**Background**

Line crews tighten clamps and replace fittings on overhead conductors from bucket trucks, often with the line switched off. Many spans can't be reached by truck. We need a dual-arm power line robot: a battery-powered machine that rides one conductor, travels to a fitting and works on it with two arms, by radio control. The line stays live, so the whole machine sits at line potential.

**Goals**

- Two six-axis arms, each reaching at least 550 mm from shoulder to tool flange and carrying 3 kg, tool included.
- One arm tightens M10 nuts on class 8.8 bolts (16 mm across flats, up to 50 N m). The other holds a 14 mm jumper without marking its strands.
- Travel at 0.4 m/s or more, and climb 20 degrees.
- While working, hold against 1,000 N along the line and roll no more than 15 degrees.
- Two hours of mixed travel and work per charge.
- Catch the conductor when lowered up to 50 mm off to either side.

**Constraints**

- Conductor: 14 mm for the first fleet. Wheels and guides must pass 10 to 32 mm, so that other sizes need only change parts.
- Tool flanges to ISO 9409-1-31.5-4-M5, to suit tools that crews own.
- At most 50 kg complete, the limit of the lifting gear.
- With the arms off, it fits a crate of 800 x 500 x 500 mm.
- 48 V supply, to match the crews' chargers.
- It must stay on the wire when power fails. A dead robot must be freed by radio and lifted off.
- Outdoor use, in sun and in rain that starts during a job.
- Volume: 40 a year. Manufacturing cost at most 60,000 euros each, with tooling written off over the first year.

# The design

**What one wire allows**

A single conductor carries weight and takes some pull along its length. It twists, so it takes no roll moment. The robot is therefore a pendulum, and roll decides the layout before strength does.

At 43 kg, with the centre of mass 109 mm under the wire, the righting stiffness is 43 × 9.81 × 0.109 = 46 N m per radian. A 3 kg load 850 mm out makes 25 N m. Unbalanced, that rolls the robot by about 30 degrees, twice the limit.

**Two pods astride the wire**

A C-shaped body on one side would be easier to hang on. But 28 kg of body about 100 mm off the wire moves the total centre of mass 65 mm off plumb, and the robot hangs at atan(65/109) = 31 degrees. Two pods astride the wire hang level. The slot between them also guides the landing.

A mast could lower the two 2.9 kg packs by 300 mm. That drops the centre of mass by only 5.8/43 × 300 = 40 mm and makes the body about 660 mm tall, against the crate's 500. So the wire rides high in the hood instead, and the packs stand low in the pods.

**One arm balances the other**

The remaining roll moment is balanced by the arms. Stretched out with its wrench, the left arm makes about 50 N m about the wire, which matches the right arm holding 3 kg at 850 mm. The controller accepts only poses with the centre of mass at least 60 mm under the wire, within 10 mm of plumb and behind the front wheel. It takes up or releases a load only as fast as the other arm moves.

**Twelve joints in two sizes**

Finished collaborative arms of this reach weigh about 11 kg each. With the 28 kg body and 3 kg of tools they come to 53 kg, over the limit. Our own joints keep each arm near 6 kg beyond its first joint.

J1 to J3 use one 66 mm module and J4 to J6 one 56 mm module. Each has a frameless motor, strain wave gear, crossed-roller bearing, brake and driver board, around an 8 mm cable bore. For 3 kg centred 80 mm past the flange, with estimated link masses:

- J1 and J2 need about 40 N m of 50 rated.
- J3 needs 21 of 30.
- J4 needs 8 of 10, and J5 7 of 10.
- J6 needs 1.5 of 10 for a load 50 mm off its axis.

The large motor's rated 0.62 N m, at an assumed 78 % gear efficiency, gives 0.62 × 120 × 0.78 = 58 N m.

**Wheels and slot**

Two driven wheels, 410 mm apart, have a 90 degree V in 90 Shore A EPDM. The V centres any wire from 10 to 32 mm. A 14 mm wire runs on a 60 mm circle, so 900 degrees a second gives 0.47 m/s. On 20 degrees, 46 kg with load pulls 154 N, or 2.3 N m a wheel against 6 rated. The V needs a friction of 0.26 for that.

The slot walls lean out 12.5 degrees from a 38 mm throat to a mouth of about 142 mm. Polyethylene liners let the wire slide up.

**Clamps that keep their force**

Pressing the wire up against the wheels would bend the line and load the wheel bearings. Each of the two clamps is a caliper instead. A self-locking screw pushes a pad on a rail carriage, and a floating C-shaped anvil brings up a second pad. The 2,000 N stays inside the anvil, with about 100 MPa in its 14 × 20 mm tie, at a slot. A post on the hanger stands in that slot, its foot under the tie and a washer over it, and guides the anvil along the line. Four pad faces at a friction of 0.25 can pass on 2,000 N along the line, if the clamp's guides bear it.

The pads are phenolic laminate, softer than the strands. In the 11.7 × 32 mm groove the pressure is 5.3 MPa.

**Staying on, and coming off dead**

At each end a stainless hook passes under the wire and behind a fork, which closes the slot. Its double worm gear holds without power. A rescue unit with its own battery and radio opens gripper, clamps and hooks and draws the arms back. The robot is then lifted by its eye bolt. If the hooks opened before the sling bears the robot, it could fall. So a load ring lies under the eye bolt's nut, which is only nipped up, and the hooks' drivers open them only while the ring feels 350 N or more of the robot's 43 × 9.81 = 422 N. After each start and each closing of the hooks, they must first see the ring's switch open, with the sling slack. So a switch that already sticks, or a nut drawn too tight, keeps the hooks shut.

**Carrying an arm into the spine**

An aluminium channel over the wire carries wheels, hangers and head. A stretched, loaded arm puts about 57 N m into the front hanger's neck, which is sized for 100 to cover a stop on the brake. At the lower screw and its counterbore the 20 × 22 mm neck has a section modulus of about 830 mm³, so 100 N m gives 120 MPa. 6061-T6 yields at 276. The rear hangers carry no arm and are 12 mm thick.

**Tools**

The wrench has a 50 N m gearmotor and a hollow spindle, so a bolt's end can pass through. Two dogs straddle the fitting and take the reaction, which would overload J6. The gripper's three fingers end in moulded rubber tips.

**Making forty a year**

A mould for one hood half, at perhaps 30,000 euros, would add 750 euros to each robot. So hoods, joint caps and the lids of pods and forearms are printed in PA12, and the pod shells are formed from 3 mm ASA sheet, which stands sunlight.

Hangers, ribs and bridges are cut and milled from 6061, and round housings are turned. The corner housings, 240 a year, are investment cast in A356 with machined bores. The forearms are sand cast around a cored cable way. Motors, gear sets, bearings, packs, cameras and radio are bought.

**Supply, leads and rain**

Two 450 Wh packs feed all drives but the camera's at 48 V. A converter makes 24 V for computer, radio and camera servos. Power and bus run from board to board through the joints' bores. On the arms, only the tool leads run outside, in loops long enough for each joint's range.

A sprung bronze wheel bonds the frame to the wire, and braids bridge the joint bearings. Pods and hood are drained rain shields, and each unit inside is sealed by itself.

**Assembly and service**

The joints are built aside. The spine gets its wheels first. Then each pod is built on its slot wall and goes onto the spine, followed by its J1 module and its shell. The hoods close the top. J1's foot is wider than the shell's hole, so it has to go in before the shell. The rest of each arm goes on from the shoulder outward. Packs, fuses and plugs are reached behind one lid per pod. A joint is bonded and exchanged whole.

**Check against the brief**

The ballast block, the lanyard, the joint stops, the load ring's extra switches and the pads for other wires, all called for below, are not in the model that follows yet; all but the pads hold up its release.

- Reach: met, 657 mm left and 687 mm right, of 550 asked.
- Payload: the joints carry 3 kg at full stretch. Balance allows it on the right only to 850 mm from the wire, with the left arm stretched out as counterweight, while the right flange reaches 937 mm. On the left it allows less, because the right arm's empty gripper is lighter than the wrench. Missed over the outer part of the reach. The balancing arm then needs a ballast block bolted to its tool, so that it too carries 3 kg; its fixing on either tool and the balance at full stretch are still to be worked out. On the gripper the block uses up the payload, so it may be fitted only for jobs in which the gripper stays empty.
- Nuts: torque met, 50 N m rated and 80 at peak; the dogs' hold on each fitting is to be tested. Marking of strands: to be tested.
- Speed: met, 0.47 m/s against 0.4. Climbing: torque met, wet grip to be tested.
- Holding: to be tested. The two carriage pads alone would need a friction of 0.25 for 1,000 N, with about 200 MPa in each carriage's base at the front screws. On their 8 mm sleeves alone the anvils would add little: these are guided 145 mm from the pad, and 250 N there would bend them to about 450 MPa. So the post on the hanger guides each anvil 47 mm from its pad. It takes 250 × 145/98 = 370 N, and leaves the sleeves at about 130 MPa. All four pads bear, a friction of 0.125 is enough, and the carriages' bases see about 100 MPa.
- Roll: at most atan(10/60) = 9.5 degrees in permitted poses; the control is to be tested. Missed when a load drops: 2.2 kg dropped at 850 mm leaves it some 22 degrees off plumb, over the limit, and first swings it further. A loose load must also hang from the gripper's body on a short lanyard, so that it neither falls on anyone nor upsets the balance; how the arms hook and free it, and how the rescue unit frees it from a load already fixed to the line, are to be worked out.
- Two hours: allows 450 W on average, to be tested.
- Landing: met, 64 mm off for a 14 mm wire and 55 mm for 32 mm, where 50 is asked.
- Wire sizes: wheels and slot pass 10 to 32 mm. Clamp pads exist only for 14 mm. A 32 mm wire sits 13 mm lower and needs pads with offset grooves.
- Flange: met, four M5 on a 31.5 mm circle round a 20 mm pilot.
- 48 V: met by 13 cells in series. They charge to 54.6 V; whether the crews' chargers do so is to be asked of the buyer.
- Mass: met, 43 kg estimated against 50. The 45.2 with ballast on the gripper is to be confirmed by weighing.
- Crate: met, about 690 × 425 × 415 mm with the camera swung out, in 800 × 500 × 500.
- Power loss: met by self-locking hooks. All 422 N on one of them puts about 70 MPa into its 14 × 5 mm shank, and 304 yields at 205. Radio release and rain: to be tested.
- Sun: the heat in the sealed boxes, which have no fan, is to be worked out.
- Live line: the frame is bonded, but the buyer must name the voltage before clearances and shielding can be settled.
- Cost: not costed; parts, labour and tooling must be priced against the 60,000 euros before release. Two joint sizes, printed covers and formed shells serve it.

Known weak spots: the joints have no hard stops, so only the controller keeps J2 and J3 off the pods; stops for both must be added, though in poses within their working ranges the pods will still depend on the controller. The caliper springs are not good for millions of strokes; their life has to be checked against the yearly clampings, a number the buyer has yet to give. If the load ring fails, the hooks stay shut, for the rescue unit too. Only if its switch shorts during a job, after it was seen open, could a wrong order open them before the sling bears the robot. Both faults stay open until the ring has three switches, of which two must agree. With both arms stretched forward under load, the centre of mass would pass the front wheel, and only the rear clamp, with the sprung roller that it carries under the wire, would hold the tail down. So the controller keeps the plumb line through the centre of mass behind the front wheel, also head down on a slope, at a cost in loaded reach forward that is not yet worked out.

design.py (build123d, millimetres) builds the pieces and their assembly, and ends with product, the parts list, where each made piece names the folder of its shop programs. Part 1 of 6:

FILE: design.py
"""Dual-arm live-line robot: two pods astride one conductor, two six-axis arms, a wrench head and a gripper.

The conductor runs along y, the head is at -y. Sizes of the body count from the foot of the hood's neck and the pods' front.
"""

import math
from bisect import bisect
from collections import defaultdict
from dataclasses import dataclass
from functools import cache
from itertools import accumulate

from build123d import *


# ---------------------------------------------------------------- sizes: fasteners and fits

PITCH = {2: 0.4, 2.5: 0.45, 3: 0.5, 4: 0.7, 5: 0.8, 6: 1.0, 10: 1.5}
CLEAR = {2: 2.4, 2.5: 2.9, 3: 3.4, 4: 4.5, 5: 5.5, 6: 6.6, 10: 11}
CAP_HEAD = {2: 3.8, 2.5: 4.5, 3: 5.5, 4: 7, 5: 8.5, 6: 10}  # ISO 4762
HEX_KEY = {2: 1.5, 2.5: 2, 3: 2.5, 4: 3, 5: 4, 6: 5}
SUNK_HEAD = 2.24  # ISO 10642: head diameter over thread diameter
CLINCH = (4.2, 6.3, 1.5)  # self-clinching nut M3: hole, body, height
LEAD_IN = 0.5  # chamfer of bores, spigots and shaft ends
PILOT_PLAY, SPIGOT_PLAY = 0.04, 0.1  # off the shaft: where a pilot locates, and where one link slides into the next
SEAT_GRIP = 0.01  # M7: off the bore, where a bearing is pressed into aluminium. Journals are ground to j5, and drawn at size.
KEY_GRIP = 0.02  # P9: off a shaft's keyway

# A joint's own frame: z along its axis, z = 0 on the output face; depths count from there into the housing.


@dataclass(frozen=True)
class JointSize:
    name: str
    dia: float  # housing
    gear: float  # reducer, with its crossed-roller bearing
    gear_pcd: float
    spline: float  # flexspline's cup
    boss: float  # on the cup's floor
    cup: float  # from the boss's face to the circular spline
    teeth: float  # circular spline's width
    ring: float  # output ring, which pilots the next link
    gear_screw: int  # length
    out_pcd: float
    out_screw: int
    stator: float
    air: float  # stator's bore
    core: float  # stator's stack
    coil: float  # winding head
    spigot: float  # between links
    roll: float  # from a corner housing's axis to the output face of J4 or J6 on its stub
    ratio: int

    @property
    def gear_len(self):
        return BOSS_FACE + self.cup + self.teeth

    @property
    def seat(self):  # shoulder under the adapter plate
        return self.gear_len + PLATE_RIM

    @property
    def stack_end(self):  # the large winding head goes round the adapter plate's hub
        return (self.seat + 1 if self.air > PLATE_HUB_D else self.gear_len + PLATE_HUB + 0.5) + self.coil + self.core

    @property
    def wall(self):  # inner face of the back wall
        return self.stack_end + self.coil + 1

    @property
    def back(self):
        return self.wall + BACK_WALL

    @property
    def reach(self):  # from the output face to the axis of a corner housing's stub
        return self.back + CAP_SKIRT

    @property
    def stub(self):  # from a corner housing's axis to the shoulder of its spigot
        return self.dia / 2 + 1 + STUB_RING


# The reducers are cup component sets of sizes 17 and 14 at their catalogue sizes (CSG-17-120: 51 N m average, 70 peak; CSG-14-100: 14 and 36), with a thin crossed-roller bearing.
# Their wave generators are the rigid kind, without the Oldham hub that makes a set 32.5 or 28.5 long. The joint's housing is their case, as no housed unit fits it.
LARGE = JointSize("Large", dia=66, gear=60, gear_pcd=54, spline=43, boss=27.2, cup=20, teeth=6.5, ring=40, gear_screw=40, out_pcd=27, out_screw=5,
                  stator=48, air=34, core=20, coil=3, spigot=60, roll=119, ratio=120)  # J1, J2, J3
SMALL = JointSize("Small", dia=56, gear=50, gear_pcd=44, spline=36, boss=23, cup=17.5, teeth=6, ring=30, gear_screw=35, out_pcd=22, out_screw=3,
                  stator=38, air=24, core=10, coil=3, spigot=50, roll=132, ratio=100)  # J4, J5, J6
RIM = 2.5  # the housing's rim lies this far behind the output face
PILOT_DEPTH, LINK_FLOOR = 2, 4  # a link's recess over the output ring, and its floor under the screws
SEAL_W, GEAR_FLANGE, BOSS_FACE, CROSS_ROLLER = 5, 11, 12.5, 14.5  # the outer seal; depths of the screws' heads, the flexspline's boss and the bearing's back
GEAR_SCREWS, GEAR_SCALLOP = 8, 6.4
GENERATOR_W, GENERATOR_HUB = 6.5, (20, 3.5)
OUT_HOLES, OUT_SCREW_LEN = 8, 10  # the dowel takes the first hole
DOWEL_D, DOWEL_LEN = 3, 8
PLATE_RIM, PLATE_HUB, PLATE_HUB_D, BACK_WALL = 3, 6.5, 29, 7
ROTOR_BEARING = (15, 24, 5)  # 6802
BEARING_LIP, WAVE_GAP, BOND_GAP = 21, 0.6, 0.03  # a wave washer sets the rear bearing while its retaining compound cures
SHAFT_BORE, SHAFT_END, SHAFT_FLAT, SHAFT_BODY, SHAFT_COLLAR = 11, 14, 6.5, 17.5, 20
TUBE_D, TUBE_BORE, TUBE_START = 10, 8, 3
TUBE_SEAL, TUBE_BUSH = (TUBE_D, SHAFT_END, 3), (TUBE_D + 0.06, SHAFT_BORE + 0.03, 6)  # the seal keeps the reducer's grease in its cup; the bush bears the tube's rear end
TAG_T, TAG_TAB, TAG_BRAID_H, EARTH_D, EARTH_AT = 0.5, (2.5, 5), 4, 1.5, 3.1  # an earth tag, its tab and the braid's height on it; the braid, and its radius in the tube
BRAKE_D, BRAKE_W, BRAKE_DISC = 44, 8, 30
BOARD_D, BOARD_BORE, BOARD_T, BOARD_PCD, BOARD_GAP = 44, 10, 1.6, 37, 5.5
BOARD_SCREW_ANGLES = (60, 180, 300)
MOTOR_TRACK, OUTPUT_TRACK, ENCODER_H = (22, 30), (TUBE_D + 0.05, 19), 3.5  # behind the brake: the motor's optical disc, and the output's magnet ring
LEAD_HOLE, MOTOR_LEAD_D = 6, 4.6  # three 0.5 mm2 wires in a sleeve
LINK_PLUG, TUBE_PLUG, BRAKE_PLUG, PLUG_MOUTH, PLUG_H = 120, 240, 270, 11, 2  # on the board: three angles, the mouths' radius, their height
CONTACT_PITCH = 5.2  # a 2 mm pin for 48 V and a 2 mm socket for 0 V stand on either side of the CAN plug
ROLL_CLOCK = LINK_PLUG  # turns the plug of J4 and J6 away from the cable that comes through the stub
SPIGOT_LEN, SPIGOT_WALL, RADIAL_SCREWS, RADIAL_SINK = 10, 6, 6, 0.2
STUB_RING, STUB_DEPTH, CORNER_BLEND = 6, 10, 5  # the large stub's bore takes the brake and board of J4
CAP_SKIRT, CAP_WALL, CAP_GAP, CAP_BOSS, CAP_SEAT, GASKET_T, GASKET_W = 4, 2, 1, 8.4, 5, 1.5, 3.5
CUP_LEN = LINK_FLOOR + SPIGOT_LEN + 1

# ---------------------------------------------------------------- sizes: arms

UPPER_ARM, FOREARM, BAND_LEN = 270, 245, 30  # the right forearm is longer by its band
WRIST_SET = 42  # the wrist stands this far to the side of the forearm's axis
BASE_D, BASE_T, BASE_PCD, BASE_FLAT, BASE_SEAT, BASE_TAIL = 95, 8, 80, 41, 61, 63  # the foot lies on the shoulder plate, and the tail goes through it
BACK_COVER, BACK_FLANGE, BACK_PCD, BACK_COLLAR = (48, 51, 32, 2.5), (62.5, 3), 57, 3  # J1's cover: bore, outside, depth, floor
BACK_CORD, BACK_GROOVE = 1.5, (52, 1.15)  # its O-ring, and the recess for it
ARM_H, ARM_WALL, ARM_FLOOR, ARM_WAIST, ARM_EDGE, ARM_COVER_T = 25, 3.5, 2.5, 50, 5, 7
ARM_SCREW_X, ARM_BOSS = (40, 85, 130, 175, 220), 8
FORE_LINK = FOREARM - LARGE.roll - CUP_LEN
FORE_FACE = SMALL.reach - WRIST_SET  # J5's output face, off the forearm's axis
FORE_HUB, FORE_ROOM, FORE_LID_T, FORE_LID_PCD = 20, 38, 5, 47
FORE_ROWS = [(4, -27, 27, -27, 27, 2), (14, -25, 30, -27, 27, 2), (40, -7, 40, -26, 26, 2.4), (66, 18, 45, -24, 24, 3), (82, 28, 46, -22, 22, 3.2), (100, 28, 46, -20, 20, 3.2)]
FLANGE_D, FLANGE_T = 50, 10
TOOL_PCD, TOOL_PILOT, TOOL_PILOT_DEPTH, TOOL_DOWEL = 31.5, 20, 2, 5  # ISO 9409-1-31.5-4-M5
TOOL_TURN = 22.5  # between the flange's own screws and the tool's dowel
CLIP_T, CLIP_EYE, ARM_CLIPS, ARM_CLIP_Z = 1.2, (7, 3.7), (85, 175), 12  # of the tool leads
ROLL_SEAM, VENT, VENT_AT = (27, 1.5, 0.5), (6, 14, 5), (54, 58)  # on J4's housing: a groove's place, width and depth; the vent's thread, head and height; its angle and place
ROLL_FLARE, VENT_WAY = 53, 2  # where that housing reaches its full diameter; the bore from the vent to the motor
POSE = {"left": (17, -69, 99, -17, 45, -73), "right": (-28, 39, -67, 23, -65, -35)}  # J1 to J6, from an arm stretched out sideways

# ---------------------------------------------------------------- sizes: body

BODY_Z, WIRE_D, WIRE_SPAN = 250.3, 14, (-880, 1450)  # the pods reach this far below the body's datum
WIRE_Z = 30  # the conductor rides high in the hood, so that the whole mass hangs deep under it
SHOULDER_X, SHOULDER_Y, SHOULDER_Z = 250, 54, -80
FLANK, SHELL_T, SHELL_EDGE = 174, 3, 10
# A pod's sides, round from the front: outward direction in the y-z plane, distance from J1's axis at the flank, draft, and the radius of the corner that follows.
POD_SIDES = [(180, 54, 3, 90), (270, 143, 15.5, 14), (0, 480, 3, 18), (90, 48, 6.3, 20), (135, 44, 4, 20)]
THROAT_X, THROAT_Z, FUNNEL = 19, -12, 12.5  # the slot: half its width at the top, and the lean of its walls
LINER_T, WALL_T, LINER_FOOT = 4, 4, 310
SHELL_NOTCH = (89, 85, 415)  # under the hood: to this x, between these y
LID_Y, LID_H, LID_DEPTH, LID_WALL, BAY_Z = (172, 510), 168, 8, 2.5, -125
SERVICE_WINDOW = (186, 372, 140)  # over the lid of the electronics box
GLAND_AT, GLAND_HOLE = (110, 68), 12.4
DRAIN_AT, DRAIN_HOLE = [(90, 88), (112, 88)], 8  # under the right pod
SPINE_W, SPINE_T, SPINE_Z, SPINE_Y = 70, 5, (-5, 115), (-44, 536)
HOOD_HALF, HOOD_WALL, HOOD_TOP, HOOD_HEM, HOOD_Y, HOOD_SKIRT, HOOD_BULGE = 60, 2.5, 118, -16, (-49.5, 541.5), 97, (86, 39)
HOOD_KNEES, HOOD_LAP, HOOD_SEAL = (-20, 12), (10, 2), (8, 1)  # the skirt's two bends; width and thickness of the lap and of its tape
HEAD_W, HEAD_HOLE, HEAD_HOLE_PITCH, HEAD_AT, HEAD_LEAN = 126, 22, 88, (-84, 98), 45
HEAD_BACK, HEAD_ROOT, HEAD_LUG_T, HEAD_CHIN_R = HOOD_Y[0] - 0.5, 14, 8, 12
HEAD_TONGUE = (-14, 92)  # its end and its underside
HEAD_SCREWS = [(x, y) for x in (-18, 18) for y in (-36, -22)]
EYE_Y, STOP_Y, STOP_HOLE, CROSSING_Y, CROSSING_Z, CROSSING_D = 196, 305, 32, (215, 279), 84, 25
EYE_SHANK, LOAD_RING = 25, (10.5, 22, 8)  # the ring lies between spine and eye nut, and feels the sling

# Wheels and frame
MIDDLE, WHEELBASE = 250, 410
WHEEL_Y = (MIDDLE - WHEELBASE / 2, MIDDLE + WHEELBASE / 2)
WHEEL_D, WHEEL_W, WHEEL_RISE, TREAD_BED, TREAD_TOP, TREAD_W, TREAD_ROOT = 86, 45, 35, 42, 78, 35, 4
WHEEL_Z = WIRE_Z + WHEEL_RISE
AXLE_BEARING = (15, 35, 11)  # 6202
AXLE_COLLAR, AXLE_END, AXLE_DRIVE, WHEEL_KEY, DRIVE_KEY = 20, 12, 57, (5, 25), (4, 16)
COLLAR_SINK, END_FLOAT, AXLE_WASHER = 3, 0.5, (12.2, 21, 2)  # the collar lies in the hub; the float takes up the spine's tolerance
BLOCK_D, BLOCK_T, BLOCK_BOSS, BLOCK_LIP, BLOCK_PCD, BLOCK_ANGLES = 70, 4, 42, 30, 61, (60, 120, 240, 300)
WHEEL_MOTOR, WHEEL_CAN = (53, 43, 5), (42, 80)  # gearbox: body, length, flange; the motor under it, and its end from the axle
WHEEL_DRIVER, RESCUE_UNIT = (64, 30, 22), (80, 64, 49)  # on the left hangers, in the holes that take a clamp on the right
HANGER_Y, HANGER_T = (106, 390), (20, 12)  # the front hangers carry the arms
NECK_W, NECK_SEAT, NECK_SCREWS, NECK_COUNTERBORE, NECK_GAP = 22, 15, (102, 80), 11, 3  # the antenna's lead runs in the gap over the neck
BRIDGE_T, BRIDGE_FOOT, BRIDGE_SLOT, SHIM_T = 16, -14, (36, 44), 1  # the slot's width and top
LEAD_NOTCH = (97, 117, -46)  # in the front hanger's top: from and to x, and its floor
RIB_T, SHOULDER_RIB_Y, SHOULDER_RIB_Z, TAIL_RIB_Y, RIB_BAND = 8, 18, (-150, -68), 498, 18
PLATE_T = 10
PLATE_X = SHOULDER_X - LARGE.stub - CUP_LEN - BASE_SEAT - PLATE_T
PLATE_SCREWS = {"hanger": (-52, -104, -138), "shoulder": (-122, -141)}
PILLAR_AT = (SHOULDER_Y, -140)
WALL_SCREWS = {"hanger": (-60, -135, -210), "shoulder": (-75, -125), "tail": (-60, -135, -210)}  # down the slot wall
SHELL_SCREWS, FRONT_SHELL_SCREWS, LID_SCREWS = (BAY_Z + 67, BAY_Z - 67), (-170, -200), (BAY_Z + 41, BAY_Z - 41)
LINER_SCREWS = [(45, -40), (45, -165), (140, -222), (290, -222), (250, -30), (250, -125), (350, -120), (455, -35)]
PACK, PACK_Y, PACK_EAR, PACK_GRIP, PACK_BAR = (92, 90, 150), 445, (16, 2.5), (56, 84, 24), (12, 6)
TRAY_T, TRAY_X, TRAY_LEG, TRAY_SCREWS = 2, (84, 150), 19, (96, 138)
BOX, BOX_V, BOX_T, BOX_BASE_T, BOX_FLANGE, DAMPER = (132, 150, 48), -142, 1, 4, 16, (15, 8)
BOX_WINDOW, BOX_LID, BOX_LID_SCREWS, BOX_GASKET_T = (106, 96), (120, 124, 2), (80, 110), 1
BOND_STUDS = [(232, -42), (258, -42)]  # on each slot wall, for the braids from its box and from the spine
BOND_SCREWS, BOND_LAND, TOOTHED_WASHER = (-8, 8), 10, (4.3, 8, 0.5)  # in the spine's legs, each on a land that is masked from the paint
RESISTOR, RESISTOR_AT, RESISTOR_FOOT = (40, 80, 20), (350, -170), (12, 2.5)  # takes the braking energy that full packs refuse; on the left slot wall
HEAT_PAD, UNIT_FOOT = (100, 80), 4  # the pad leads a box's heat into the slot wall

# Clamps, jaws and bonding wheel. Along a clamp's slide, sizes count from the conductor's axis; heights from the hanger's face.
CLAMP_LEAN, CLAMP_OPEN = 50, 36
PAD, PAD_T, PAD_GROOVE = (24, 32), 6, (WIRE_D + 0.5, 3)  # across and along the conductor; under the groove; the groove's diameter and depth
PAD_SEAT, PAD_LUG, PAD_SCREWS = 20, 9, (-8.5, 8.5)  # two lugs straddle the carriage's post or the anvil, which are this thick
CLAMP_SHUT, ANVIL_SHUT = 3, 5  # the pads of carriage and anvil run this far clear of the conductor
PAD_AT, ANVIL_PAD_AT = WIRE_D / 2 + CLAMP_SHUT, -WIRE_D / 2 - ANVIL_SHUT
ROLLER_WAIST, ROLLER_W, ROLLER_GROOVE, ROLLER_PIN = 18, 18, 16, 5
ROLLER_AT = (ROLLER_WAIST + WIRE_D) / 2
YOKE_W, YOKE_T, YOKE_BACK, GUIDE_D, GUIDE_PITCH, GUIDE_LEN = 26, 18, 40, 5, 14, 30
YOKE_TOP, ROLLER_SET = 6, -6  # from the guides; the roller is set away from the pad
CARRIAGE_W, CARRIAGE_WALL, CARRIAGE_END, CARRIAGE_BASE, ROLLER_H, SCREW_H = 32, (56, 69), 110, 6.5, 27.5, 50
BOND_BAR, BOND_LUG_X, BRAID_AT, LUG_T = (57, 26, 10), 21, YOKE_BACK - 4.7, 0.8
PINCH_DROP, BOND_DROP = YOKE_BACK + GUIDE_LEN - CARRIAGE_WALL[1], YOKE_BACK + GUIDE_LEN - CARRIAGE_WALL[0] - BOND_BAR[2]  # without a conductor
PINCH_SPRING, BOND_SPRING = (1.3, 10), (0.8, 8.6)  # wire and outside
RAIL_W, RAIL_H, RAIL_X, RAIL_HOLES = 15, 10, (54, 160), (67, 107, 147)  # MGN15
SLIDER, SLIDER_HOLES, SLIDER_THREAD, SLIDER_AT = (59, 32, 16), 25, 4, 92.5  # MGN15H
ANVIL_HEAD, ANVIL_TIE, ANVIL_FOOT = 16, (17, 31), (113, 133)  # its tie lies beside the slide, its foot across it
CLAMP_PLATE_AT, CLAMP_PLATE_W, CLAMP_PLATE_T, CLAMP_PLATE_ARCH, CLAMP_PLATE_SCREWS = 140, 62, 12, (34, 27), (-23, 23)
CLAMP_MOTOR_AT = CLAMP_PLATE_AT + CLAMP_PLATE_T
CALIPER_SLEEVE, CALIPER_BUSH, CALIPER_SPRING = (5.3, 8, 30), 10, (1.6, 13)  # the sleeve's bore, outside and length; the spring's wire and outside
SLEEVE_SEAT = CLAMP_MOTOR_AT - CALIPER_SLEEVE[2]
ANVIL_POST_AT, ANVIL_POST, ANVIL_POST_WASHER = (40, sum(ANVIL_TIE) / 2), (12, 7, 0.1), (4.3, 12, 2)  # along and across the slide; foot, neck, and play on either side of the tie
LEAD_D, LEAD_TIP, NUT_BODY, NUT_FLANGE, NUT_SCREWS = 8, 53, 10.2, (22, 3.5), (-8, 8)
CLAMP_MOTOR, CLAMP_MOTOR_SCREWS = (32, 88, 5), (-21, 21)  # body, length, flange
CLAMP_NOTCH, WALL_NOTCH = (6, 72, 48), (-2, 72, -36)  # in the spine's right leg and the right wall: from and to heights, and where they end
JAW_Z, JAW_T, JAW_GAP, JAW_SHAFT, JAW_FLATS, JAW_SWING, JAW_SLIT, JAW_SLIT_LEN = 87, 5, 3, 8, 6, 29, 9, 78
JAW_SHAFT_END = BRIDGE_T + JAW_GAP + JAW_T - 0.3
JAW_GEAR, JAW_CAN = (32, 46, 25), (26, 32)
JAW_MOTOR_SCREWS = [(x, z) for x in (-9, 9) for z in (9, -24)]

PACK_SOCKET, JAW_SOCKETS, COMPUTER_SOCKETS, CAMERA_SOCKET = (128, -68), (7, 0), (-28, -14, 20), -8

# Camera head
PAN_AT, PAN_POSE, TILT_H = (104, 72, 28), -14, 44
SERVO, SERVO_NOSE, HORN, HORN_PCD, SERVO_HOLES = (46.5, 28.5, 34), 11.25, (20.5, 2), 16, (40, 22)
CAMERA, CAMERA_X, CAMERA_BACK, CAMERA_HOLES, BRACKET_T, SHELF_T = (134, 26, 29), 43, 28, 95, 3, 3
CAMERA_WINDOWS, CAMERA_WINDOW_H, CAMERA_LENSES, CAMERA_LENS_D = [(-43, 36), (0, 38), (46, 30)], 18, (-52, -34, 0, 52), 12  # each window's place and length
CAMERA_SEAM = (5, 0.8, 0.5)  # round the bezel: place, width and depth
SHELF_SCREWS = [(y, 73) for y in (PAN_AT[1] - 4, PAN_AT[1] + 16)]
ANTENNA, ANTENNA_AT, ANTENNA_SCREWS = (16, 10, 130), (45, 58), (46, 0)
STUB_ANTENNA_AT = (155, -205)
SWITCH_AT, SWITCH_D, SWITCH_DEEP = (-120, -115), 16, 24  # in the left pod's tail
HOOD_LEAD_AT, HOOD_LEAD_HOLE = (126, 60), 12
CAMERA_LOOP = [(72, 50, 50), (72, 50, 16), (90, 26, 16)]  # the camera's lead: under the pan bracket's sweep, with slack for all of pan and tilt

# ---------------------------------------------------------------- sizes: tools (z from the flange's face)

# Each tool is built aside, and goes over an adapter on the flange, where two screws from outside hold it.
ADAPTER_D, ADAPTER_H, ADAPTER_FLOOR, ADAPTER_ROOM = 44, 10, 4, 17  # the room in its pilot clears the earth tag of J6
# The gripper's screws draw its thin neck onto the adapter. The wrench's base is stiff: its upper screw clamps it, and the lower one is fitted and keys it.
FIT_SCREW_D, FIT_SCREW_LEN, FIT_SCREW_SEAT = 5, 20, 3  # ISO 7379, f9 and drawn at size; it is tightened on its seat in the adapter, and its head stays free

# Wrench head, on the left arm; its underside, -y, faces the ground.
WRENCH_X, WRENCH_DEPTH, WRENCH_FLOOR, APRON = (-54, 48), 76, 10, (50, 6)
CHEEK_T, GUIDE_T, NOSE_Z, NOSE_T = 4, 4, 102, 10
CHEEK_SCREWS, GUIDE_SCREWS = (-24, 24), (-36, 30)
WRENCH_EYE, WRENCH_EYE_AT = (34, 18), (-10, 29)
TOOL_CAMERA, TOOL_CAMERA_Y, TOOL_CAMERA_LEAN, TOOL_CAMERA_SCREWS = (26, 12, 12), -32, 25, (-9, 9)  # on the nose, between the dogs
WRENCH_MOTOR, WRENCH_MOTOR_AT, WRENCH_GEAR, WRENCH_MOTOR_PCD = (38, -46, 24), (-20, 77), (50, 58), 54
SPINDLE_BEARING = (25, 37, 7)  # 6805
SPINDLE_DRIVE, SPINDLE_COLLAR, SPINDLE_END, BOLT_WAY, SLEEVE_D = (17, 22, 14), (28, 2), 19, 11, 30  # the square: flats, corners, length
SOCKET, SOCKET_HEX, SOCKET_SHANK, SOCKET_MAGNET = (24, 21), (16.2, 10), (17, 12), (BOLT_WAY, 16, 3)  # a pass-through socket for M10 nuts, ISO 4032
DOG_X, DOG, DOG_SCREWS = 35, (20, 44, 46), (-12, 12)
FEELER_TIP, FEELER_PIN = (104, 156), 40

# Gripper, on the right arm
GRIP_NECK, DISH_D, DISH_BORE, DISH_Z = (50, 28), 84, 56, (40, 47, 65)  # neck; then floor, start of the rim, top
FINGERS, FINGER_PIVOT, FINGER_OPEN, FINGER_MID = 3, (33, 59), 38, 4
FINGER_W, FINGER_LEN, FINGER_T, FINGER_BEND, FINGER_BACK, FINGER_PIN = 27, 60, 2, 3, 10, 4
FINGER_ROOT, FINGER_NECK = FINGER_BACK - FINGER_T - FINGER_BEND, FINGER_W / 2 - FINGER_T - FINGER_BEND  # where the bends begin
CRANK, SPIDER_T = 13, 8
FINGER_TONGUE = (15, 24, 56)  # the prong's end, inside its rubber tip: width, from and to
FINGER_PAD = [(9, 38), (9, 42), (5, 48), (8.5, 54), (6, FINGER_LEN)]  # height over the prong, and place along it
FINGER_FLANK, FINGER_TIP_R, FINGER_PAD_DRAFT = 32, 8, 3  # the pad's flanks lean in, and so lie along a conductor that the next finger holds
GRIP_PLUG, GRIP_PLUG_NUT, GRIP_PLUG_THREAD = (9, 19, 22), (10, 13), (8, 5.5)  # angled M8 plug, IEC 61076-2-104: its body's diameter, height and length
GRIP_PORT, GRIP_SOCKET = 12, 2  # the plug's way through the neck; its socket lies this deep in the cylinder
CYLINDER_D, CYLINDER_EARS, ROD_D = 38, 46, 6
CRANK_RISE = CRANK * math.tan(math.radians(FINGER_OPEN - FINGER_MID))

# ---------------------------------------------------------------- features


def profile(*points, plane=Plane.XZ, radii=()):
    """A closed outline on a plane; radii rounds its corners, in their order (0 leaves one sharp)."""
    with BuildSketch() as outline:
        with BuildLine():
            Polyline(*points, close=True)
        make_face()
        for corner, radius in zip(points, radii):
            if radius:
                fillet(outline.vertices().sort_by_distance((*corner, 0))[0], radius)
    return plane * outline.sketch


def ring(bore, outside, z0, z1, edge=0):
    """The section of a ring, to revolve about z."""
    r, big = bore / 2, outside / 2
    if not edge:
        return profile((r, z0), (big, z0), (big, z1), (r, z1))
    return profile((r, z0), (big - edge, z0), (big, z0 + edge), (big, z1 - edge), (big - edge, z1), (r, z1))


def turned(*points):
    """The section of a turned piece from (diameter, z) pairs."""
    return profile(*[(d / 2, z) for d, z in points])


def circle_of(pcd, count, z=0.0, start=0.0):
    return [Rot(0, 0, start + 360 * k / count) * Pos(pcd / 2, 0, z) for k in range(count)]


def radial(dia, z, count=RADIAL_SCREWS, start=30):
    """Places round a cylinder, each with its z pointing outward."""
    return [place * Rot(0, 90, 0) for place in circle_of(dia, count, z, start)]


def facing(point, way):
    """A place at a point, with its z along a way."""
    return Plane(point, z_dir=way).location


FLIP = Rot(180, 0, 0)


class Bore(BasePartObject):
    """A flat-bottomed hole that goes one way only, along -z."""

    def __init__(self, d, depth):
        super().__init__(Solid.make_cylinder(d / 2, depth, Plane.XY.offset(-depth)), mode=Mode.SUBTRACT)


class BlindHole(BasePartObject):
    """A blind hole that ends in the drill's point."""

    def __init__(self, d, depth):
        corners = [(0, 0), (d / 2, 0), (d / 2, -depth), (0, -depth - d / 2 / math.tan(math.radians(59)))]
        super().__init__(Solid.revolve(Face(Wire.make_polygon([(r, 0, z) for r, z in corners])), 360, Axis.Z), mode=Mode.SUBTRACT)


class TappedHole(BasePartObject):
    """A blind thread of this depth, and the tap drill's hole two pitches deeper."""

    def __init__(self, d, depth):
        core, drilled = (d - PITCH[d]) / 2, depth + 2 * PITCH[d]
        corners = [(0, 0), (d / 2, 0), (d / 2, -depth), (core, -depth), (core, -drilled), (0, -drilled - core / math.tan(math.radians(59)))]
        super().__init__(Solid.revolve(Face(Wire.make_polygon([(r, 0, z) for r, z in corners])), 360, Axis.Z), mode=Mode.SUBTRACT)


class SunkHole(BasePartObject):
    """A clearance hole with a 90 degree countersink for an ISO 10642 head that lies sink below the face."""

    def __init__(self, d, depth, sink=0.0):
        top, r = SUNK_HEAD * d / 2 + sink, CLEAR[d] / 2
        corners = [(0, 0.5), (top + 0.5, 0.5), (r, r - top), (r, -depth), (0, -depth)]
        super().__init__(Solid.revolve(Face(Wire.make_polygon([(x, 0, z) for x, z in corners])), 360, Axis.Z), mode=Mode.SUBTRACT)


def section(x, y0, y1, z0, z1, n, slope):
    """The outline of a flowing link across X at x; n: 2 an ellipse, 3 full. Both halves lean in from the parting by slope."""
    y, half, mid, edges = (y0 + y1) / 2, (y1 - y0) / 2, (z0 + z1) / 2, []
    for high in (z1 - mid, z0 - mid):
        lean = slope * abs(high)
        turns = [k * math.pi / 400 for k in range(401)]
        rise = [abs(math.sin(t)) ** (2 / n) if 0 < k < 400 else 0 for k, t in enumerate(turns)]
        fine = [Vector(x, y + (half - lean * r) * math.copysign(abs(math.cos(t)) ** (2 / n), math.cos(t)), mid + high * r) for t, r in zip(turns, rise)]
        run = [0, *accumulate((b - a).length for a, b in zip(fine, fine[1:]))]
        spots = [(bisect(run, s := run[-1] * k / 12) - 1, s) for k in range(1, 12)]
        points = [fine[0], *(fine[i] + (fine[i + 1] - fine[i]) * ((s - run[i]) / (run[i + 1] - run[i])) for i, s in spots), fine[-1]]
        ways = [Vector(0, -lean, way * high).normalized() * (run[-1] / 12) for way in (1, -1)]
        edges.append(Edge.make_spline(points, ways, parameters=list(range(13)), scale=False))
    return Wire(edges)


def even(rows, count=14):
    """Rows at even steps, on curves that pass through the given ones and never overshoot them."""
    steps = [b[0] - a[0] for a, b in zip(rows, rows[1:])]
    rates = [[(v - u) / h for u, v in zip(a, b)] for a, b, h in zip(rows, rows[1:], steps)]
    slopes = [rates[0], *([2 * p * q / (p + q) if p * q > 0 else 0 for p, q in zip(a, b)] for a, b in zip(rates, rates[1:])), rates[-1]]
    out = []
    for i in range(count):
        s, k = i * sum(steps) / (count - 1), 0
        while k < len(steps) - 1 and s > steps[k]:
            s, k = s - steps[k], k + 1
        t, h = s / steps[k], steps[k]
        out.append([(1 + 2 * t) * (1 - t) ** 2 * a + t * (1 - t) ** 2 * h * p + t * t * (3 - 2 * t) * b + t * t * (t - 1) * h * q for a, b, p, q in zip(rows[k], rows[k + 1], slopes[k], slopes[k + 1])])
    return out


def flowing(rows, draft=1.5):
    """A smooth solid along X through rows (x, y0, y1, z0, z1, n)."""
    return Solid.make_loft([section(*row, math.tan(math.radians(draft))) for row in even(rows)])


# ---------------------------------------------------------------- standard parts


def shank(d, length, top=0):
    tip = min(0.12 * d, 0.6)
    return [(d, top), (d, tip - length), (d - 2 * tip, -length), (0, -length)]


@cache
def make_cap_screw(d, length):  # ISO 4762
    with BuildPart() as screw:
        revolve(turned((0, d), (0.9 * CAP_HEAD[d], d), (CAP_HEAD[d], 0.9 * d), (CAP_HEAD[d], 0), *shank(d, length)))
        with BuildSketch(Plane.XY.offset(d)):
            RegularPolygon(HEX_KEY[d] / 2, 6, major_radius=False)
        extrude(amount=-0.55 * d, mode=Mode.SUBTRACT)
    return screw.part


@cache
def make_sunk_screw(d, length):  # ISO 10642
    with BuildPart() as screw:
        revolve(turned((0, 0), (SUNK_HEAD * d, 0), *shank(d, length, (1 - SUNK_HEAD) * d / 2)))
        with BuildSketch():
            RegularPolygon(0.32 * d, 6, major_radius=False)
        extrude(amount=-0.44 * d, mode=Mode.SUBTRACT)
    return screw.part


@cache
def make_button_screw(d, length):  # ISO 7380
    with BuildPart() as screw:
        revolve(turned((0, 0.55 * d), (0.78 * d, 0.55 * d), (1.73 * d, 0.22 * d), (1.9 * d, 0.08 * d), (1.9 * d, 0), *shank(d, length)))
        with BuildSketch(Plane.XY.offset(0.55 * d)):
            RegularPolygon(0.32 * d, 6, major_radius=False)
        extrude(amount=-0.33 * d, mode=Mode.SUBTRACT)
    return screw.part


@cache
def make_set_screw(d, length):  # ISO 4026
    with BuildPart() as screw:
        revolve(turned((0, 0), *shank(d, length)))
        with BuildSketch():
            RegularPolygon(d / 4, 6, major_radius=False)
        extrude(amount=-d / 2, mode=Mode.SUBTRACT)
    return screw.part


@cache
def make_dowel(d, length):  # ISO 2338
    with BuildPart() as pin:
        revolve(ring(0, d, 0, length, d / 10))
    return pin.part


@cache
def make_ring(bore, outside, width):
    """A spacer, a washer, a bush, or a coil spring at its fitted length."""
    with BuildPart() as part:
        revolve(ring(bore, outside, 0, width))
    return part.part


def race(bore, outside):
    return bore + 0.32 * (outside - bore)


@cache
def make_inner_ring(bore, outside, width):
    return make_ring(bore, race(bore, outside), width)


@cache
def make_outer_ring(bore, outside, width):
    with BuildPart() as outer:
        revolve(ring(race(bore, outside) + 0.4, outside, 0, width, 0.3))
    return outer.part


# ---------------------------------------------------------------- arm joints: bought parts


def gear_screws(j, depth):
    return circle_of(j.gear_pcd, GEAR_SCREWS, -depth, 180 / GEAR_SCREWS)


def out_screws(j, z):
    return circle_of(j.out_pcd, OUT_HOLES, z)[1:]


def out_dowel(j, z):
    return Pos(j.out_pcd / 2, 0, z)


def board_screws(z):
    return [Rot(0, 0, angle) * Pos(BOARD_PCD / 2, 0, z) for angle in BOARD_SCREW_ANGLES]


def d_bore(z):
    """The hole of a part that the rotor shaft drives by its flat."""
    with BuildSketch() as hole:
        Circle(SHAFT_END / 2)
        with Locations((SHAFT_FLAT + PILOT_PLAY / 2, 0)):
            Rectangle(SHAFT_END, SHAFT_END, align=(Align.MIN, Align.CENTER), mode=Mode.SUBTRACT)
    return Plane.XY.offset(z) * hole.sketch


@cache
def make_roller_outer(j):
    """Outer ring of the crossed-roller output bearing. The screws' heads lie in its scallops, under the seal."""
    with BuildPart() as part:
        revolve(ring(j.ring + 0.1, j.gear, -CROSS_ROLLER, -RIM - SEAL_W))
        with Locations(gear_screws(j, 0)):
            Bore(CLEAR[3], CROSS_ROLLER)
            Bore(GEAR_SCALLOP, GEAR_FLANGE)
    return part.part


@cache
def make_output_ring(j):
    """Inner ring of the crossed-roller bearing: the joint's output."""
    with BuildPart() as part:
        revolve(turned((TUBE_BORE, 0), (j.ring - 1, 0), (j.ring, -LEAD_IN), (j.ring, -CROSS_ROLLER), (j.boss, -CROSS_ROLLER), (j.boss, -BOSS_FACE),
                       (OUTPUT_TRACK[0], -BOSS_FACE), (OUTPUT_TRACK[0], -TUBE_START), (TUBE_BORE, -TUBE_START)))
        with Locations(out_screws(j, 0)):
            Bore(j.out_screw, 8)
        with Locations(out_dowel(j, 0)):
            Bore(DOWEL_D, DOWEL_LEN - 3.5)
    return part.part


@cache
def make_circular_spline(j):
    with BuildPart() as part:
        revolve(ring(j.spline + 0.2, j.gear, -j.gear_len, j.teeth - j.gear_len, 0.3))
        with Locations(gear_screws(j, 0)):
            Bore(CLEAR[3], j.gear_len)
    return part.part


@cache
def make_flexspline(j):
    floor, mouth = -CROSS_ROLLER - 0.5, 0.5 - j.gear_len
    with BuildPart() as part:
        revolve(turned((TUBE_D + 1, -BOSS_FACE), (j.boss, -BOSS_FACE), (j.boss, floor), (j.spline, floor), (j.spline, mouth), (j.spline - 1.2, mouth),
                       (j.spline - 1.2, floor - 0.6), (TUBE_D + 1, floor - 0.6)))
    return part.part


def shaft_ends(j):
    """The nose and the tail of a rotor shaft."""
    return 0.5 + GENERATOR_W - j.gear_len, -j.back - BRAKE_W - 1.8


@cache
def make_wave_generator(j):
    """Its hub points into the cup, and holds the seal that runs on the cable tube."""
    (hub, high), (nose, _) = GENERATOR_HUB, shaft_ends(j)
    with BuildPart() as part:
        revolve(ring(0, j.spline - 1.4, nose - GENERATOR_W, nose, 0.3))
        extrude(d_bore(0), -j.gear_len, mode=Mode.SUBTRACT)
        revolve(ring(TUBE_SEAL[1], hub, nose, nose + high))
    return part.part


@cache
def make_lip_seal(bore, outside, width):
    """z = 0 on its closed face; the lip points to -z, at the grease."""
    wall = min(2, 0.3 * (outside - bore))
    with BuildPart() as part:
        revolve(turned((bore + wall / 2, 0), (outside, 0), (outside, -width), (outside - wall, -width), (outside - wall, -1), (bore + 1.25 * wall, -1),
                       (bore + wall, 0.5 - width), (bore, 0.8 - width), (bore, 1.4 - width)))
    return part.part


@cache
def make_o_ring(bore, cord):
    with BuildPart() as part:
        Torus((bore + cord) / 2, cord / 2)
    return part.part


def tag_reach(d):
    """From an earth tag's screw to the outer face of its tab."""
    return CAP_HEAD[d] / 2 + 0.1 + TAG_T


@cache
def make_earth_tag(d):
    """Of steel, so that it doesn't settle under the screw. The braid is soldered to the tab, which stands toward -x."""
    (wide, high), reach = TAG_TAB, tag_reach(d)
    with BuildPart() as tag:
        with BuildSketch():
            Circle(reach - TAG_T)
            Rectangle(reach, wide, align=(Align.MAX, Align.CENTER))
            Circle(d / 2 + 0.1, mode=Mode.SUBTRACT)
        extrude(amount=TAG_T)
        with Locations((-reach, 0, 0)):
            Box(TAG_T, wide, high, align=(Align.MIN, Align.CENTER, Align.MIN))
    return tag.part


@cache
def make_stator(j):
    rear, front, head = -j.stack_end, j.core - j.stack_end, j.stator - 4
    with BuildPart() as part:
        revolve(turned((j.air + 1, front + j.coil), (head, front + j.coil), (head, front), (j.stator, front), (j.stator, rear), (head, rear),
                       (head, rear - j.coil), (j.air + 1, rear - j.coil), (j.air + 1, rear), (j.air, rear), (j.air, front), (j.air + 1, front)))
    return part.part


@cache
def make_magnet_rotor(j):
    with BuildPart() as part:
        revolve(ring(SHAFT_BODY + 0.04, j.air - 0.8, -j.stack_end, j.core - j.stack_end))
    return part.part


# What follows is the same for both sizes, and stands on the housing's back: z = 0 there, and z points away from it.


@cache
def make_brake():
    """Coil, springs and pressure plates, with a notch for the motor's plug."""
    with BuildPart() as part:
        revolve(ring(SHAFT_END + 3, BRAKE_D, 0, BRAKE_W))
        revolve(ring(0, BRAKE_DISC + 0.6, 1.1, 2.9), mode=Mode.SUBTRACT)
        with Locations(board_screws(BRAKE_W)):
            Bore(CLEAR[3], BRAKE_W)
        with Locations((BRAKE_DISC / 2 + 0.5, 0, 0)):
            Box(10, 13, BRAKE_W, align=(Align.MIN, Align.CENTER, Align.MIN), mode=Mode.SUBTRACT)
    return part.part


@cache
def make_brake_disc():
    with BuildPart() as part:
        revolve(ring(0, BRAKE_DISC, 1.2, 2.8))
        revolve(ring(0, SHAFT_END + 2.4, 1.2, 5))
        extrude(d_bore(0), BRAKE_W, mode=Mode.SUBTRACT)
    return part.part


@cache
def make_motor_encoder_ring():
    """An aluminium disc that is read by light, so the output's magnet is the only one under the board."""
    with BuildPart() as part:
        revolve(ring(0, MOTOR_TRACK[1], BRAKE_W + 0.4, BRAKE_W + 1.8))
        revolve(ring(*MOTOR_TRACK, BRAKE_W + 1.8, BRAKE_W + ENCODER_H))
        extrude(d_bore(BRAKE_W), 2, mode=Mode.SUBTRACT)
    return part.part


@cache
def make_output_encoder_ring():
    with BuildPart() as part:
        revolve(ring(*OUTPUT_TRACK, BRAKE_W + 2.2, BRAKE_W + ENCODER_H))
    return part.part




@cache
def make_driver_board():
    with BuildPart() as board:
        with BuildSketch():
            Circle(BOARD_D / 2)
            Circle(BOARD_BORE / 2, mode=Mode.SUBTRACT)
            with Locations(board_screws(0)):
                Circle(1.6, mode=Mode.SUBTRACT)
        extrude(amount=BOARD_T)
    return board.part


@cache
def make_rotor_shaft(j):
    journal, width, end = ROTOR_BEARING[0], ROTOR_BEARING[2], SHAFT_END - PILOT_PLAY
    (nose, tail), front_step, front_shoulder = shaft_ends(j), 0.5 - j.gear_len, -j.gear_len - PLATE_HUB
    collar, rear_step = -j.stack_end, -j.wall - width - 1
    with BuildPart() as shaft:
        revolve(turned((SHAFT_BORE, nose), (end - 0.6, nose), (end, nose - 0.3), (end, front_step), (journal - 0.6, front_step),
                       (journal, front_step - 0.3), (journal, front_shoulder), (SHAFT_BODY - 0.6, front_shoulder), (SHAFT_BODY, front_shoulder - 0.3),
                       (SHAFT_BODY, collar), (SHAFT_COLLAR, collar), (SHAFT_COLLAR, collar - 2), (SHAFT_BODY, collar - 2), (SHAFT_BODY, -j.wall),
                       (journal, -j.wall), (journal, rear_step + 0.3), (journal - 0.6, rear_step), (end, rear_step),
                       (end, tail + 0.3), (end - 0.6, tail), (SHAFT_BORE, tail)))
        for low, high in ((front_step, nose), (tail, rear_step)):  # flats for wave generator, brake disc and encoder ring
            with Locations((SHAFT_FLAT, 0, low)):
                Box(2, end, high - low, align=(Align.MIN, Align.CENTER, Align.MIN), mode=Mode.SUBTRACT)
    return shaft.part


def tube_skin(j):
    return [(TUBE_D, -j.back - BRAKE_W - ENCODER_H), (TUBE_D, -TUBE_START - 1), (TUBE_D - 0.4, -TUBE_START)]


@cache
def make_cable_tube(j):
    """Guards the cable, and brings the output's angle back to the board. It is ground for its seal and its bush, and leads into them."""
    with BuildPart() as tube:
        skin = tube_skin(j)
        revolve(turned((TUBE_BORE, skin[0][1]), *skin, (TUBE_BORE, -TUBE_START)))
    return tube.part


@cache
def make_gear_spacer(j):
    """Round the flexspline's cup, between the output bearing and the circular spline."""
    with BuildPart() as spacer:
        revolve(ring(j.gear_pcd - 6, j.gear - SPIGOT_PLAY, j.teeth - j.gear_len, -CROSS_ROLLER, 0.3))
        with Locations(gear_screws(j, CROSS_ROLLER)):
            Bore(CLEAR[3], j.cup)
    return spacer.part


@cache
def make_cable_bush():
    """Lines the hole in a link's floor, where the cable twists."""
    with BuildPart() as bush:
        revolve(turned((TUBE_BORE, 0.2), (TUBE_D - 0.6, 0.2), (TUBE_D + 0.04, 0.8), (TUBE_D + 0.04, LINK_FLOOR), (TUBE_D + 2, LINK_FLOOR), (TUBE_D + 2, LINK_FLOOR + 1),
                       (TUBE_BORE + 1.6, LINK_FLOOR + 1), (TUBE_BORE, LINK_FLOOR)))
    return bush.part


@cache
def make_adapter_plate(j):
    """Carries the front rotor bearing, under the reducer."""
    top, rim, seat = -j.gear_len, j.gear - PILOT_PLAY, ROTOR_BEARING[1] - SEAT_GRIP
    hub_end, lip = top - PLATE_HUB, top - PLATE_HUB + ROTOR_BEARING[2]
    with BuildPart() as plate:
        revolve(turned((BEARING_LIP, top), (rim, top), (rim, LEAD_IN - j.seat), (rim - 1, -j.seat), (PLATE_HUB_D, -j.seat), (PLATE_HUB_D, hub_end),
                       (seat + 1, hub_end), (seat, hub_end + LEAD_IN), (seat, lip), (BEARING_LIP, lip)))
        with Locations(gear_screws(j, j.gear_len)):
            Bore(CLEAR[3], PLATE_RIM)
    return plate.part


def joint_bores(j):
    """The seats of seal, reducer, stator and back bearing, all bored from the front."""
    seat, lip = ROTOR_BEARING[1] + BOND_GAP, -j.wall - ROTOR_BEARING[2] - WAVE_GAP
    return turned((0, -RIM), (j.gear + 1, -RIM), (j.gear, -RIM - LEAD_IN), (j.gear, -j.seat), (j.stator + 0.06, -j.seat), (j.stator + 0.06, -j.stack_end),
                  (j.stator - 3, -j.stack_end), (j.stator - 3, -j.wall), (seat + 1, -j.wall), (seat, -j.wall - LEAD_IN), (seat, lip),
                  (BEARING_LIP, lip), (BEARING_LIP, -j.back), (0, -j.back))

def joint_holes(j):
    """Threads for the reducer and the board, and the way of the motor's leads."""
    with Locations(gear_screws(j, j.seat)):
        TappedHole(3, GEAR_FLANGE + j.gear_screw - j.seat + 1)
    with Locations([place * FLIP for place in board_screws(-j.back)]):
        TappedHole(3, 6) if j is SMALL else Bore(3, BACK_WALL)
    with Locations(Pos(BOARD_PCD / 2, 0, -j.back) * FLIP):
        BlindHole(LEAD_HOLE, j.back - j.stack_end + 0.5)


def socket_holes(dia, z):
    with Locations(radial(dia, z)):
        SunkHole(3, 6, RADIAL_SINK)


def spigot_holes(j, place):
    """Radial threads in a spigot, whose shoulder is the place's XY plane."""
    with Locations([place * spot for spot in radial(j.spigot, SPIGOT_LEN / 2)]):
        Bore(3, SPIGOT_WALL + 1)


def spigot(j):
    d = j.spigot - SPIGOT_PLAY
    return [(d, 0), (d, SPIGOT_LEN - LEAD_IN), (d - 1, SPIGOT_LEN), (j.spigot - 2 * SPIGOT_WALL, SPIGOT_LEN)]


def output_holes(j, place=Location()):
    """Where a link meets an output ring, whose face is the place's XY plane: pilot, cable way, screws and dowel."""
    revolve(place * turned((0, -PILOT_DEPTH), (j.ring + 1, -PILOT_DEPTH), (j.ring + PILOT_PLAY, LEAD_IN - PILOT_DEPTH), (j.ring + PILOT_PLAY, 0),
                           (TUBE_D, 0), (TUBE_D, LINK_FLOOR), (0, LINK_FLOOR)), Axis(place), mode=Mode.SUBTRACT)
    with Locations([place * spot for spot in out_screws(j, LINK_FLOOR)]):
        Bore(CLEAR[j.out_screw], LINK_FLOOR)
    with Locations(place * out_dowel(j, 0) * FLIP):
        BlindHole(DOWEL_D, LINK_FLOOR)


# ---------------------------------------------------------------- arm links


@cache
def make_base_housing():
    """J1's housing. Its foot is the arm's base, six M6 on an 80 circle; the flat clears the pod's bevel."""
    j, foot, tail, collar = LARGE, BASE_T - BASE_SEAT, BASE_TAIL - PILOT_PLAY, BACK_COVER[0] - SPIGOT_PLAY
    end = -j.back - BACK_COLLAR
    with BuildPart() as housing:
        revolve(turned((0, -RIM), (j.dia - 1, -RIM), (j.dia, -RIM - LEAD_IN), (j.dia, foot), (BASE_D, foot), (BASE_D, -BASE_SEAT), (tail, -BASE_SEAT),
                       (tail, LEAD_IN - j.back), (tail - 1, -j.back), (collar, -j.back), (collar, end + LEAD_IN), (collar - 1, end),
                       (BRAKE_D + 1, end), (BRAKE_D + 1, -j.back), (0, -j.back)))
        revolve(joint_bores(j), mode=Mode.SUBTRACT)
        with Locations((BASE_FLAT, 0, -BASE_SEAT)):
            Box(10, BASE_D, BASE_T, align=(Align.MIN, Align.CENTER, Align.MIN), mode=Mode.SUBTRACT)
        with Locations(circle_of(BASE_PCD, 6, foot, 30)):
            Bore(CLEAR[6], BASE_T)
        joint_holes(j)
        with Locations([place * FLIP for place in back_cover_screws(-j.back)]):
            TappedHole(2.5, 6)
    return housing.part


def back_cover_screws(z):
    return circle_of(BACK_PCD, 4, z, 45)


@cache
def make_back_cover():
    """Shuts J1's brake, encoders and board in, on an O-ring; the supply comes through a gland in its floor. z = 0 on the housing's back."""
    (bore, outside, deep, floor), (flange, thick), (groove, squeezed) = BACK_COVER, BACK_FLANGE, BACK_GROOVE
    top = deep + floor
    with BuildPart() as cover:
        revolve(turned((bore, squeezed), (groove, squeezed), (groove, 0), (flange, 0), (flange, thick), (outside, thick), (outside, top - 1), (outside - 2, top),
                       (GLAND_HOLE, top), (GLAND_HOLE, deep), (bore, deep)))
        with Locations(back_cover_screws(thick)):
            Bore(CLEAR[2.5], thick)
    return cover.part


ROLL_CLIP = Rot(0, 0, 90 - ROLL_CLOCK) * Plane((LARGE.dia / 2, 0, -ROLL_FLARE - 5), x_dir=(0, 0, 1), z_dir=(1, 0, 0)).location  # on J4's housing; x runs along the lead
ROLL_VENT = radial(LARGE.dia - 2, -VENT_AT[1], 1, VENT_AT[0])[0]  # on a milled flat


@cache
def make_roll_housing(corner):
    """The housing of J4 or J6: a small joint in line with the stub of a corner housing."""
    j, end = SMALL, corner.stub - corner.roll
    floor = end + SPIGOT_LEN + 0.5
    seam, wide, deep = ROLL_SEAM
    groove = [(j.dia, -seam), (j.dia - 2 * deep, -seam), (j.dia - 2 * deep, -seam - wide), (j.dia, -seam - wide)]
    flare = [*groove, (corner.dia, -ROLL_FLARE)] if corner.dia > j.dia else []
    with BuildPart() as housing:
        revolve(turned((0, -RIM), (j.dia - 1, -RIM), (j.dia, -RIM - LEAD_IN), *flare, (corner.dia, end + LEAD_IN), (corner.dia - 1, end),
                       (corner.spigot + 1, end), (corner.spigot, end + LEAD_IN), (corner.spigot, floor), (corner.spigot - 2, floor),
                       (corner.spigot - 2, -j.back), (0, -j.back)))
        revolve(joint_bores(j), mode=Mode.SUBTRACT)
        joint_holes(j)
        socket_holes(corner.dia, end + SPIGOT_LEN / 2)
        if flare:
            with Locations(ROLL_CLIP):
                TappedHole(3, 5)
            with Locations(ROLL_VENT):
                TappedHole(VENT[0], 7.5)
                Bore(VENT_WAY, (corner.dia - j.stator) / 2 + 1)
            with Locations(ROLL_VENT * FLIP):
                Bore(VENT[1] + 1, 2)
    return housing.part


@cache
def make_vent():
    """Its membrane lets the sealed arm breathe."""
    d, head, high = VENT
    with BuildPart() as vent:
        with BuildSketch():
            RegularPolygon(head / 2, 6)
        extrude(amount=high - 1.5)
        revolve(turned((0, high), (head - 4, high), (head - 2.5, high - 1.5), (head - 2.5, 0), *shank(d, 6)))
    return vent.part


def stub_frame(j, x):
    """On the axis of a corner housing's stub, with z along it."""
    return Pos(x, 0, -j.reach) * Rot(0, 90, 0)


def cap_screws(j):
    """On the housing's back."""
    return [(j.dia / 2 - 6.5, side * (j.dia / 2 - 10)) for side in (-1, 1)]


@cache
def corner_skin(j):
    """Barrel and stub as they are cast, up to the spigot's shoulder."""
    r = j.dia / 2
    with BuildPart() as stub:
        with BuildSketch(Plane.YZ):
            with Locations((0, -j.reach)):
                Circle(r)
        extrude(amount=j.stub)
        with Locations((r + 1, 0, -j.back)):
            Box(j.dia, j.dia + 2, j.dia, align=(Align.MAX, Align.CENTER, Align.MAX), mode=Mode.SUBTRACT)
    with BuildPart() as skin:
        with Locations(Pos(0, 0, -j.back) * Rot(0, 0, 180)):
            Cylinder(r, j.back - RIM, align=(Align.CENTER, Align.CENTER, Align.MIN))
        add(stub.part)
        fillet([e for e in skin.edges() if e.geom_type not in (GeomType.LINE, GeomType.CIRCLE)], CORNER_BLEND)
    return skin.part


def stub_bore(j, length=0):
    """Cast on a slide, with a round corner; it runs this far beyond the spigot's shoulder."""
    r, floor = j.spigot / 2 - SPIGOT_WALL, -STUB_DEPTH
    return profile((0, length), (r, length), (r, floor), (0, floor), radii=(0, 0, 0.8, 0))


@cache
def make_corner_housing(j):
    """Shoulder, elbow or wrist: the joint in the barrel, and a stub with a spigot square to it."""
    place, bore = stub_frame(j, j.stub), j.spigot - 2 * SPIGOT_WALL
    with BuildPart() as housing:
        add(corner_skin(j))
        revolve(place * turned((bore, 0), *spigot(j)), Axis(place))
        revolve(place * stub_bore(j), Axis(place), mode=Mode.SUBTRACT)
        revolve(joint_bores(j), mode=Mode.SUBTRACT)
        joint_holes(j)
        spigot_holes(j, place)
        with Locations([Pos(x, y, -j.back) * FLIP for x, y in cap_screws(j)]):
            TappedHole(3, 6)
    return housing.part


def dome(r, low, length):
    """The cap's form: a quarter ball and a half barrel on a low skirt."""
    with BuildSketch(Plane.YZ) as half:
        with BuildLine():
            Polyline((0, CAP_SKIRT + r), (0, low), (r, low), (r, CAP_SKIRT))
            RadiusArc((r, CAP_SKIRT), (0, CAP_SKIRT + r), -r)
        make_face()
    with BuildSketch(Plane.YZ) as whole:
        with BuildLine():
            Polyline((-r, CAP_SKIRT), (-r, low), (r, low), (r, CAP_SKIRT))
            ThreePointArc((r, CAP_SKIRT), (0, CAP_SKIRT + r), (-r, CAP_SKIRT))
        make_face()
    with BuildPart() as form:
        revolve(half.sketch, Axis.Z, 180)
        extrude(whole.sketch, length, dir=(1, 0, 0))
    return form.part


@cache
def make_cap(j):
    """The blue cap. Its bosses stand on the housing's back, and its rim squeezes the gasket."""
    r = j.dia / 2
    length = r + 1 - CAP_GAP
    with BuildPart() as cap:
        add(dome(r, CAP_GAP, length))
        add(dome(r - CAP_WALL, 0, length + 1), mode=Mode.SUBTRACT)
        with BuildPart() as bosses:
            with Locations(cap_screws(j)):
                Cylinder(CAP_BOSS / 2, j.dia, align=(Align.CENTER, Align.CENTER, Align.MIN))
            add(dome(r - CAP_WALL / 2, 0, length), mode=Mode.INTERSECT)
        with Locations([(x, y, j.dia) for x, y in cap_screws(j)]):
            Bore(CLEAR[3], j.dia)
            Bore(6.2, j.dia - CAP_SEAT)
        chamfer(cap.edges().filter_by(Axis.Y).group_by(Axis.X)[-1], 1)
    return cap.part


def gasket_outline(j, straight):
    """Half of the gasket as it lies flat: a U, open toward +x, its legs this long."""
    r = j.dia / 2 - 0.5
    with BuildSketch() as outline:
        Circle(r)
        Circle(r - GASKET_W, mode=Mode.SUBTRACT)
        Rectangle(j.dia, j.dia, align=(Align.MIN, Align.CENTER), mode=Mode.SUBTRACT)
        with Locations([(0, side * (r - GASKET_W / 2)) for side in (-1, 1)]):
            Rectangle(straight, GASKET_W, align=(Align.MIN, Align.CENTER))
    return outline.sketch


@cache
def make_cap_gasket(j):
    """A flat foam ring, folded once: one half lies on the housing's back, the other on the stub's ring."""
    r, face, fold = j.dia / 2 - 0.5, j.dia / 2 + 1, 2 * GASKET_T
    with BuildPart() as gasket:
        extrude(gasket_outline(j, face - fold), GASKET_T)
        extrude(Plane((face, 0, CAP_SKIRT), x_dir=(0, 0, -1), z_dir=(-1, 0, 0)) * gasket_outline(j, CAP_SKIRT - fold), GASKET_T)
        for side in (-1, 1):
            y = side * (r - GASKET_W / 2)
            with BuildSketch(Plane.YZ.offset(face - fold)):
                with Locations((y, GASKET_T / 2)):
                    Rectangle(GASKET_W, GASKET_T)
            revolve(axis=Axis((face - fold, 0, fold), (0, -1, 0)), revolution_arc=90)
    return gasket.part


@cache
def make_output_cup(j):
    """On the output of J1 or J4: the socket for the next link's spigot."""
    with BuildPart() as cup:
        revolve(turned((0, -PILOT_DEPTH), (j.dia - 1, -PILOT_DEPTH), (j.dia, LEAD_IN - PILOT_DEPTH), (j.dia, CUP_LEN - LEAD_IN), (j.dia - 1, CUP_LEN),
                       (j.spigot + 1, CUP_LEN), (j.spigot, CUP_LEN - LEAD_IN), (j.spigot, LINK_FLOOR), (0, LINK_FLOOR)))
        output_holes(j)
        socket_holes(j.dia, CUP_LEN - SPIGOT_LEN / 2)
    return cup.part


@cache
def make_forearm_band():
    """The black band of the right forearm: a spigot behind, a socket in front."""
    j, dia = SMALL, SMALL.dia + 4
    bore, floor = j.spigot - 2 * SPIGOT_WALL, BAND_LEN - SPIGOT_LEN - 1
    with BuildPart() as band:
        revolve(turned(*[(d, -z) for d, z in reversed(spigot(j))], (dia - 2, 0), (dia, 1), (dia, floor - 2), (j.dia, floor), (j.dia, BAND_LEN - LEAD_IN),
                       (j.dia - 1, BAND_LEN), (j.spigot + 1, BAND_LEN), (j.spigot, BAND_LEN - LEAD_IN), (j.spigot, floor), (bore, floor)))
        spigot_holes(j, FLIP)
        socket_holes(j.dia, BAND_LEN - SPIGOT_LEN / 2)
    return band.part


def arm_half_width(x):
    return LARGE.dia / 2 + (ARM_WAIST - LARGE.dia) / 2 * x / UPPER_ARM


def arm_outline(inset=0.0):
    """The upper arm tapers from the shoulder's hub, and flares into the elbow's."""
    r, slope = LARGE.dia / 2, math.asin((LARGE.dia - ARM_WAIST) / 2 / UPPER_ARM)
    with BuildSketch() as outline:
        with Locations((0, 0), (UPPER_ARM, 0)):
            Circle(r)
        sides = [(x + w * math.sin(slope), w * math.cos(slope)) for x, w in ((0, r), (UPPER_ARM, ARM_WAIST / 2))]
        Polygon(*[(x, -y) for x, y in sides], *reversed(sides), align=None)
        fillet([v for v in outline.vertices() if UPPER_ARM / 2 < v.X < UPPER_ARM], 60)
        if inset:
            offset(amount=-inset)
    return outline.sketch


ARM_SCREWS = [(x, side * round(arm_half_width(x) - 6.5, 1)) for x in ARM_SCREW_X for side in (-1, 1)]


def arm_clips():
    slope = math.asin((LARGE.dia - ARM_WAIST) / 2 / UPPER_ARM)
    side = Plane((LARGE.dia / 2 * math.sin(slope), -LARGE.dia / 2 * math.cos(slope), ARM_CLIP_Z), x_dir=(math.cos(slope), math.sin(slope), 0), z_dir=(math.sin(slope), -math.cos(slope), 0))
    return [side.location * Pos(x, 0, 0) * Rot(0, 0, 180) for x in ARM_CLIPS]


@cache
def make_clip():
    """P-clip for a 5 lead, which runs along x."""
    (y, z), width = CLIP_EYE, 9
    with BuildPart() as clip:
        with BuildSketch(Plane.YZ):
            with Locations((y, z)):
                Circle(z)
                Circle(2.45, mode=Mode.SUBTRACT)
            with Locations((y, 0)):
                Rectangle(y + 4, CLIP_T, align=(Align.MAX, Align.MIN))
        extrude(amount=width / 2, both=True)
        with Locations((0, 0, CLIP_T)):
            Bore(CLEAR[3], CLIP_T)
    return clip.part


@cache
def arm_pocket():
    with BuildSketch() as pocket:
        add(arm_outline(ARM_WALL))
        with Locations(ARM_SCREWS):
            Circle(ARM_BOSS / 2, mode=Mode.SUBTRACT)
        offset(amount=-5.5)
        offset(amount=5.5)
    return pocket.sketch
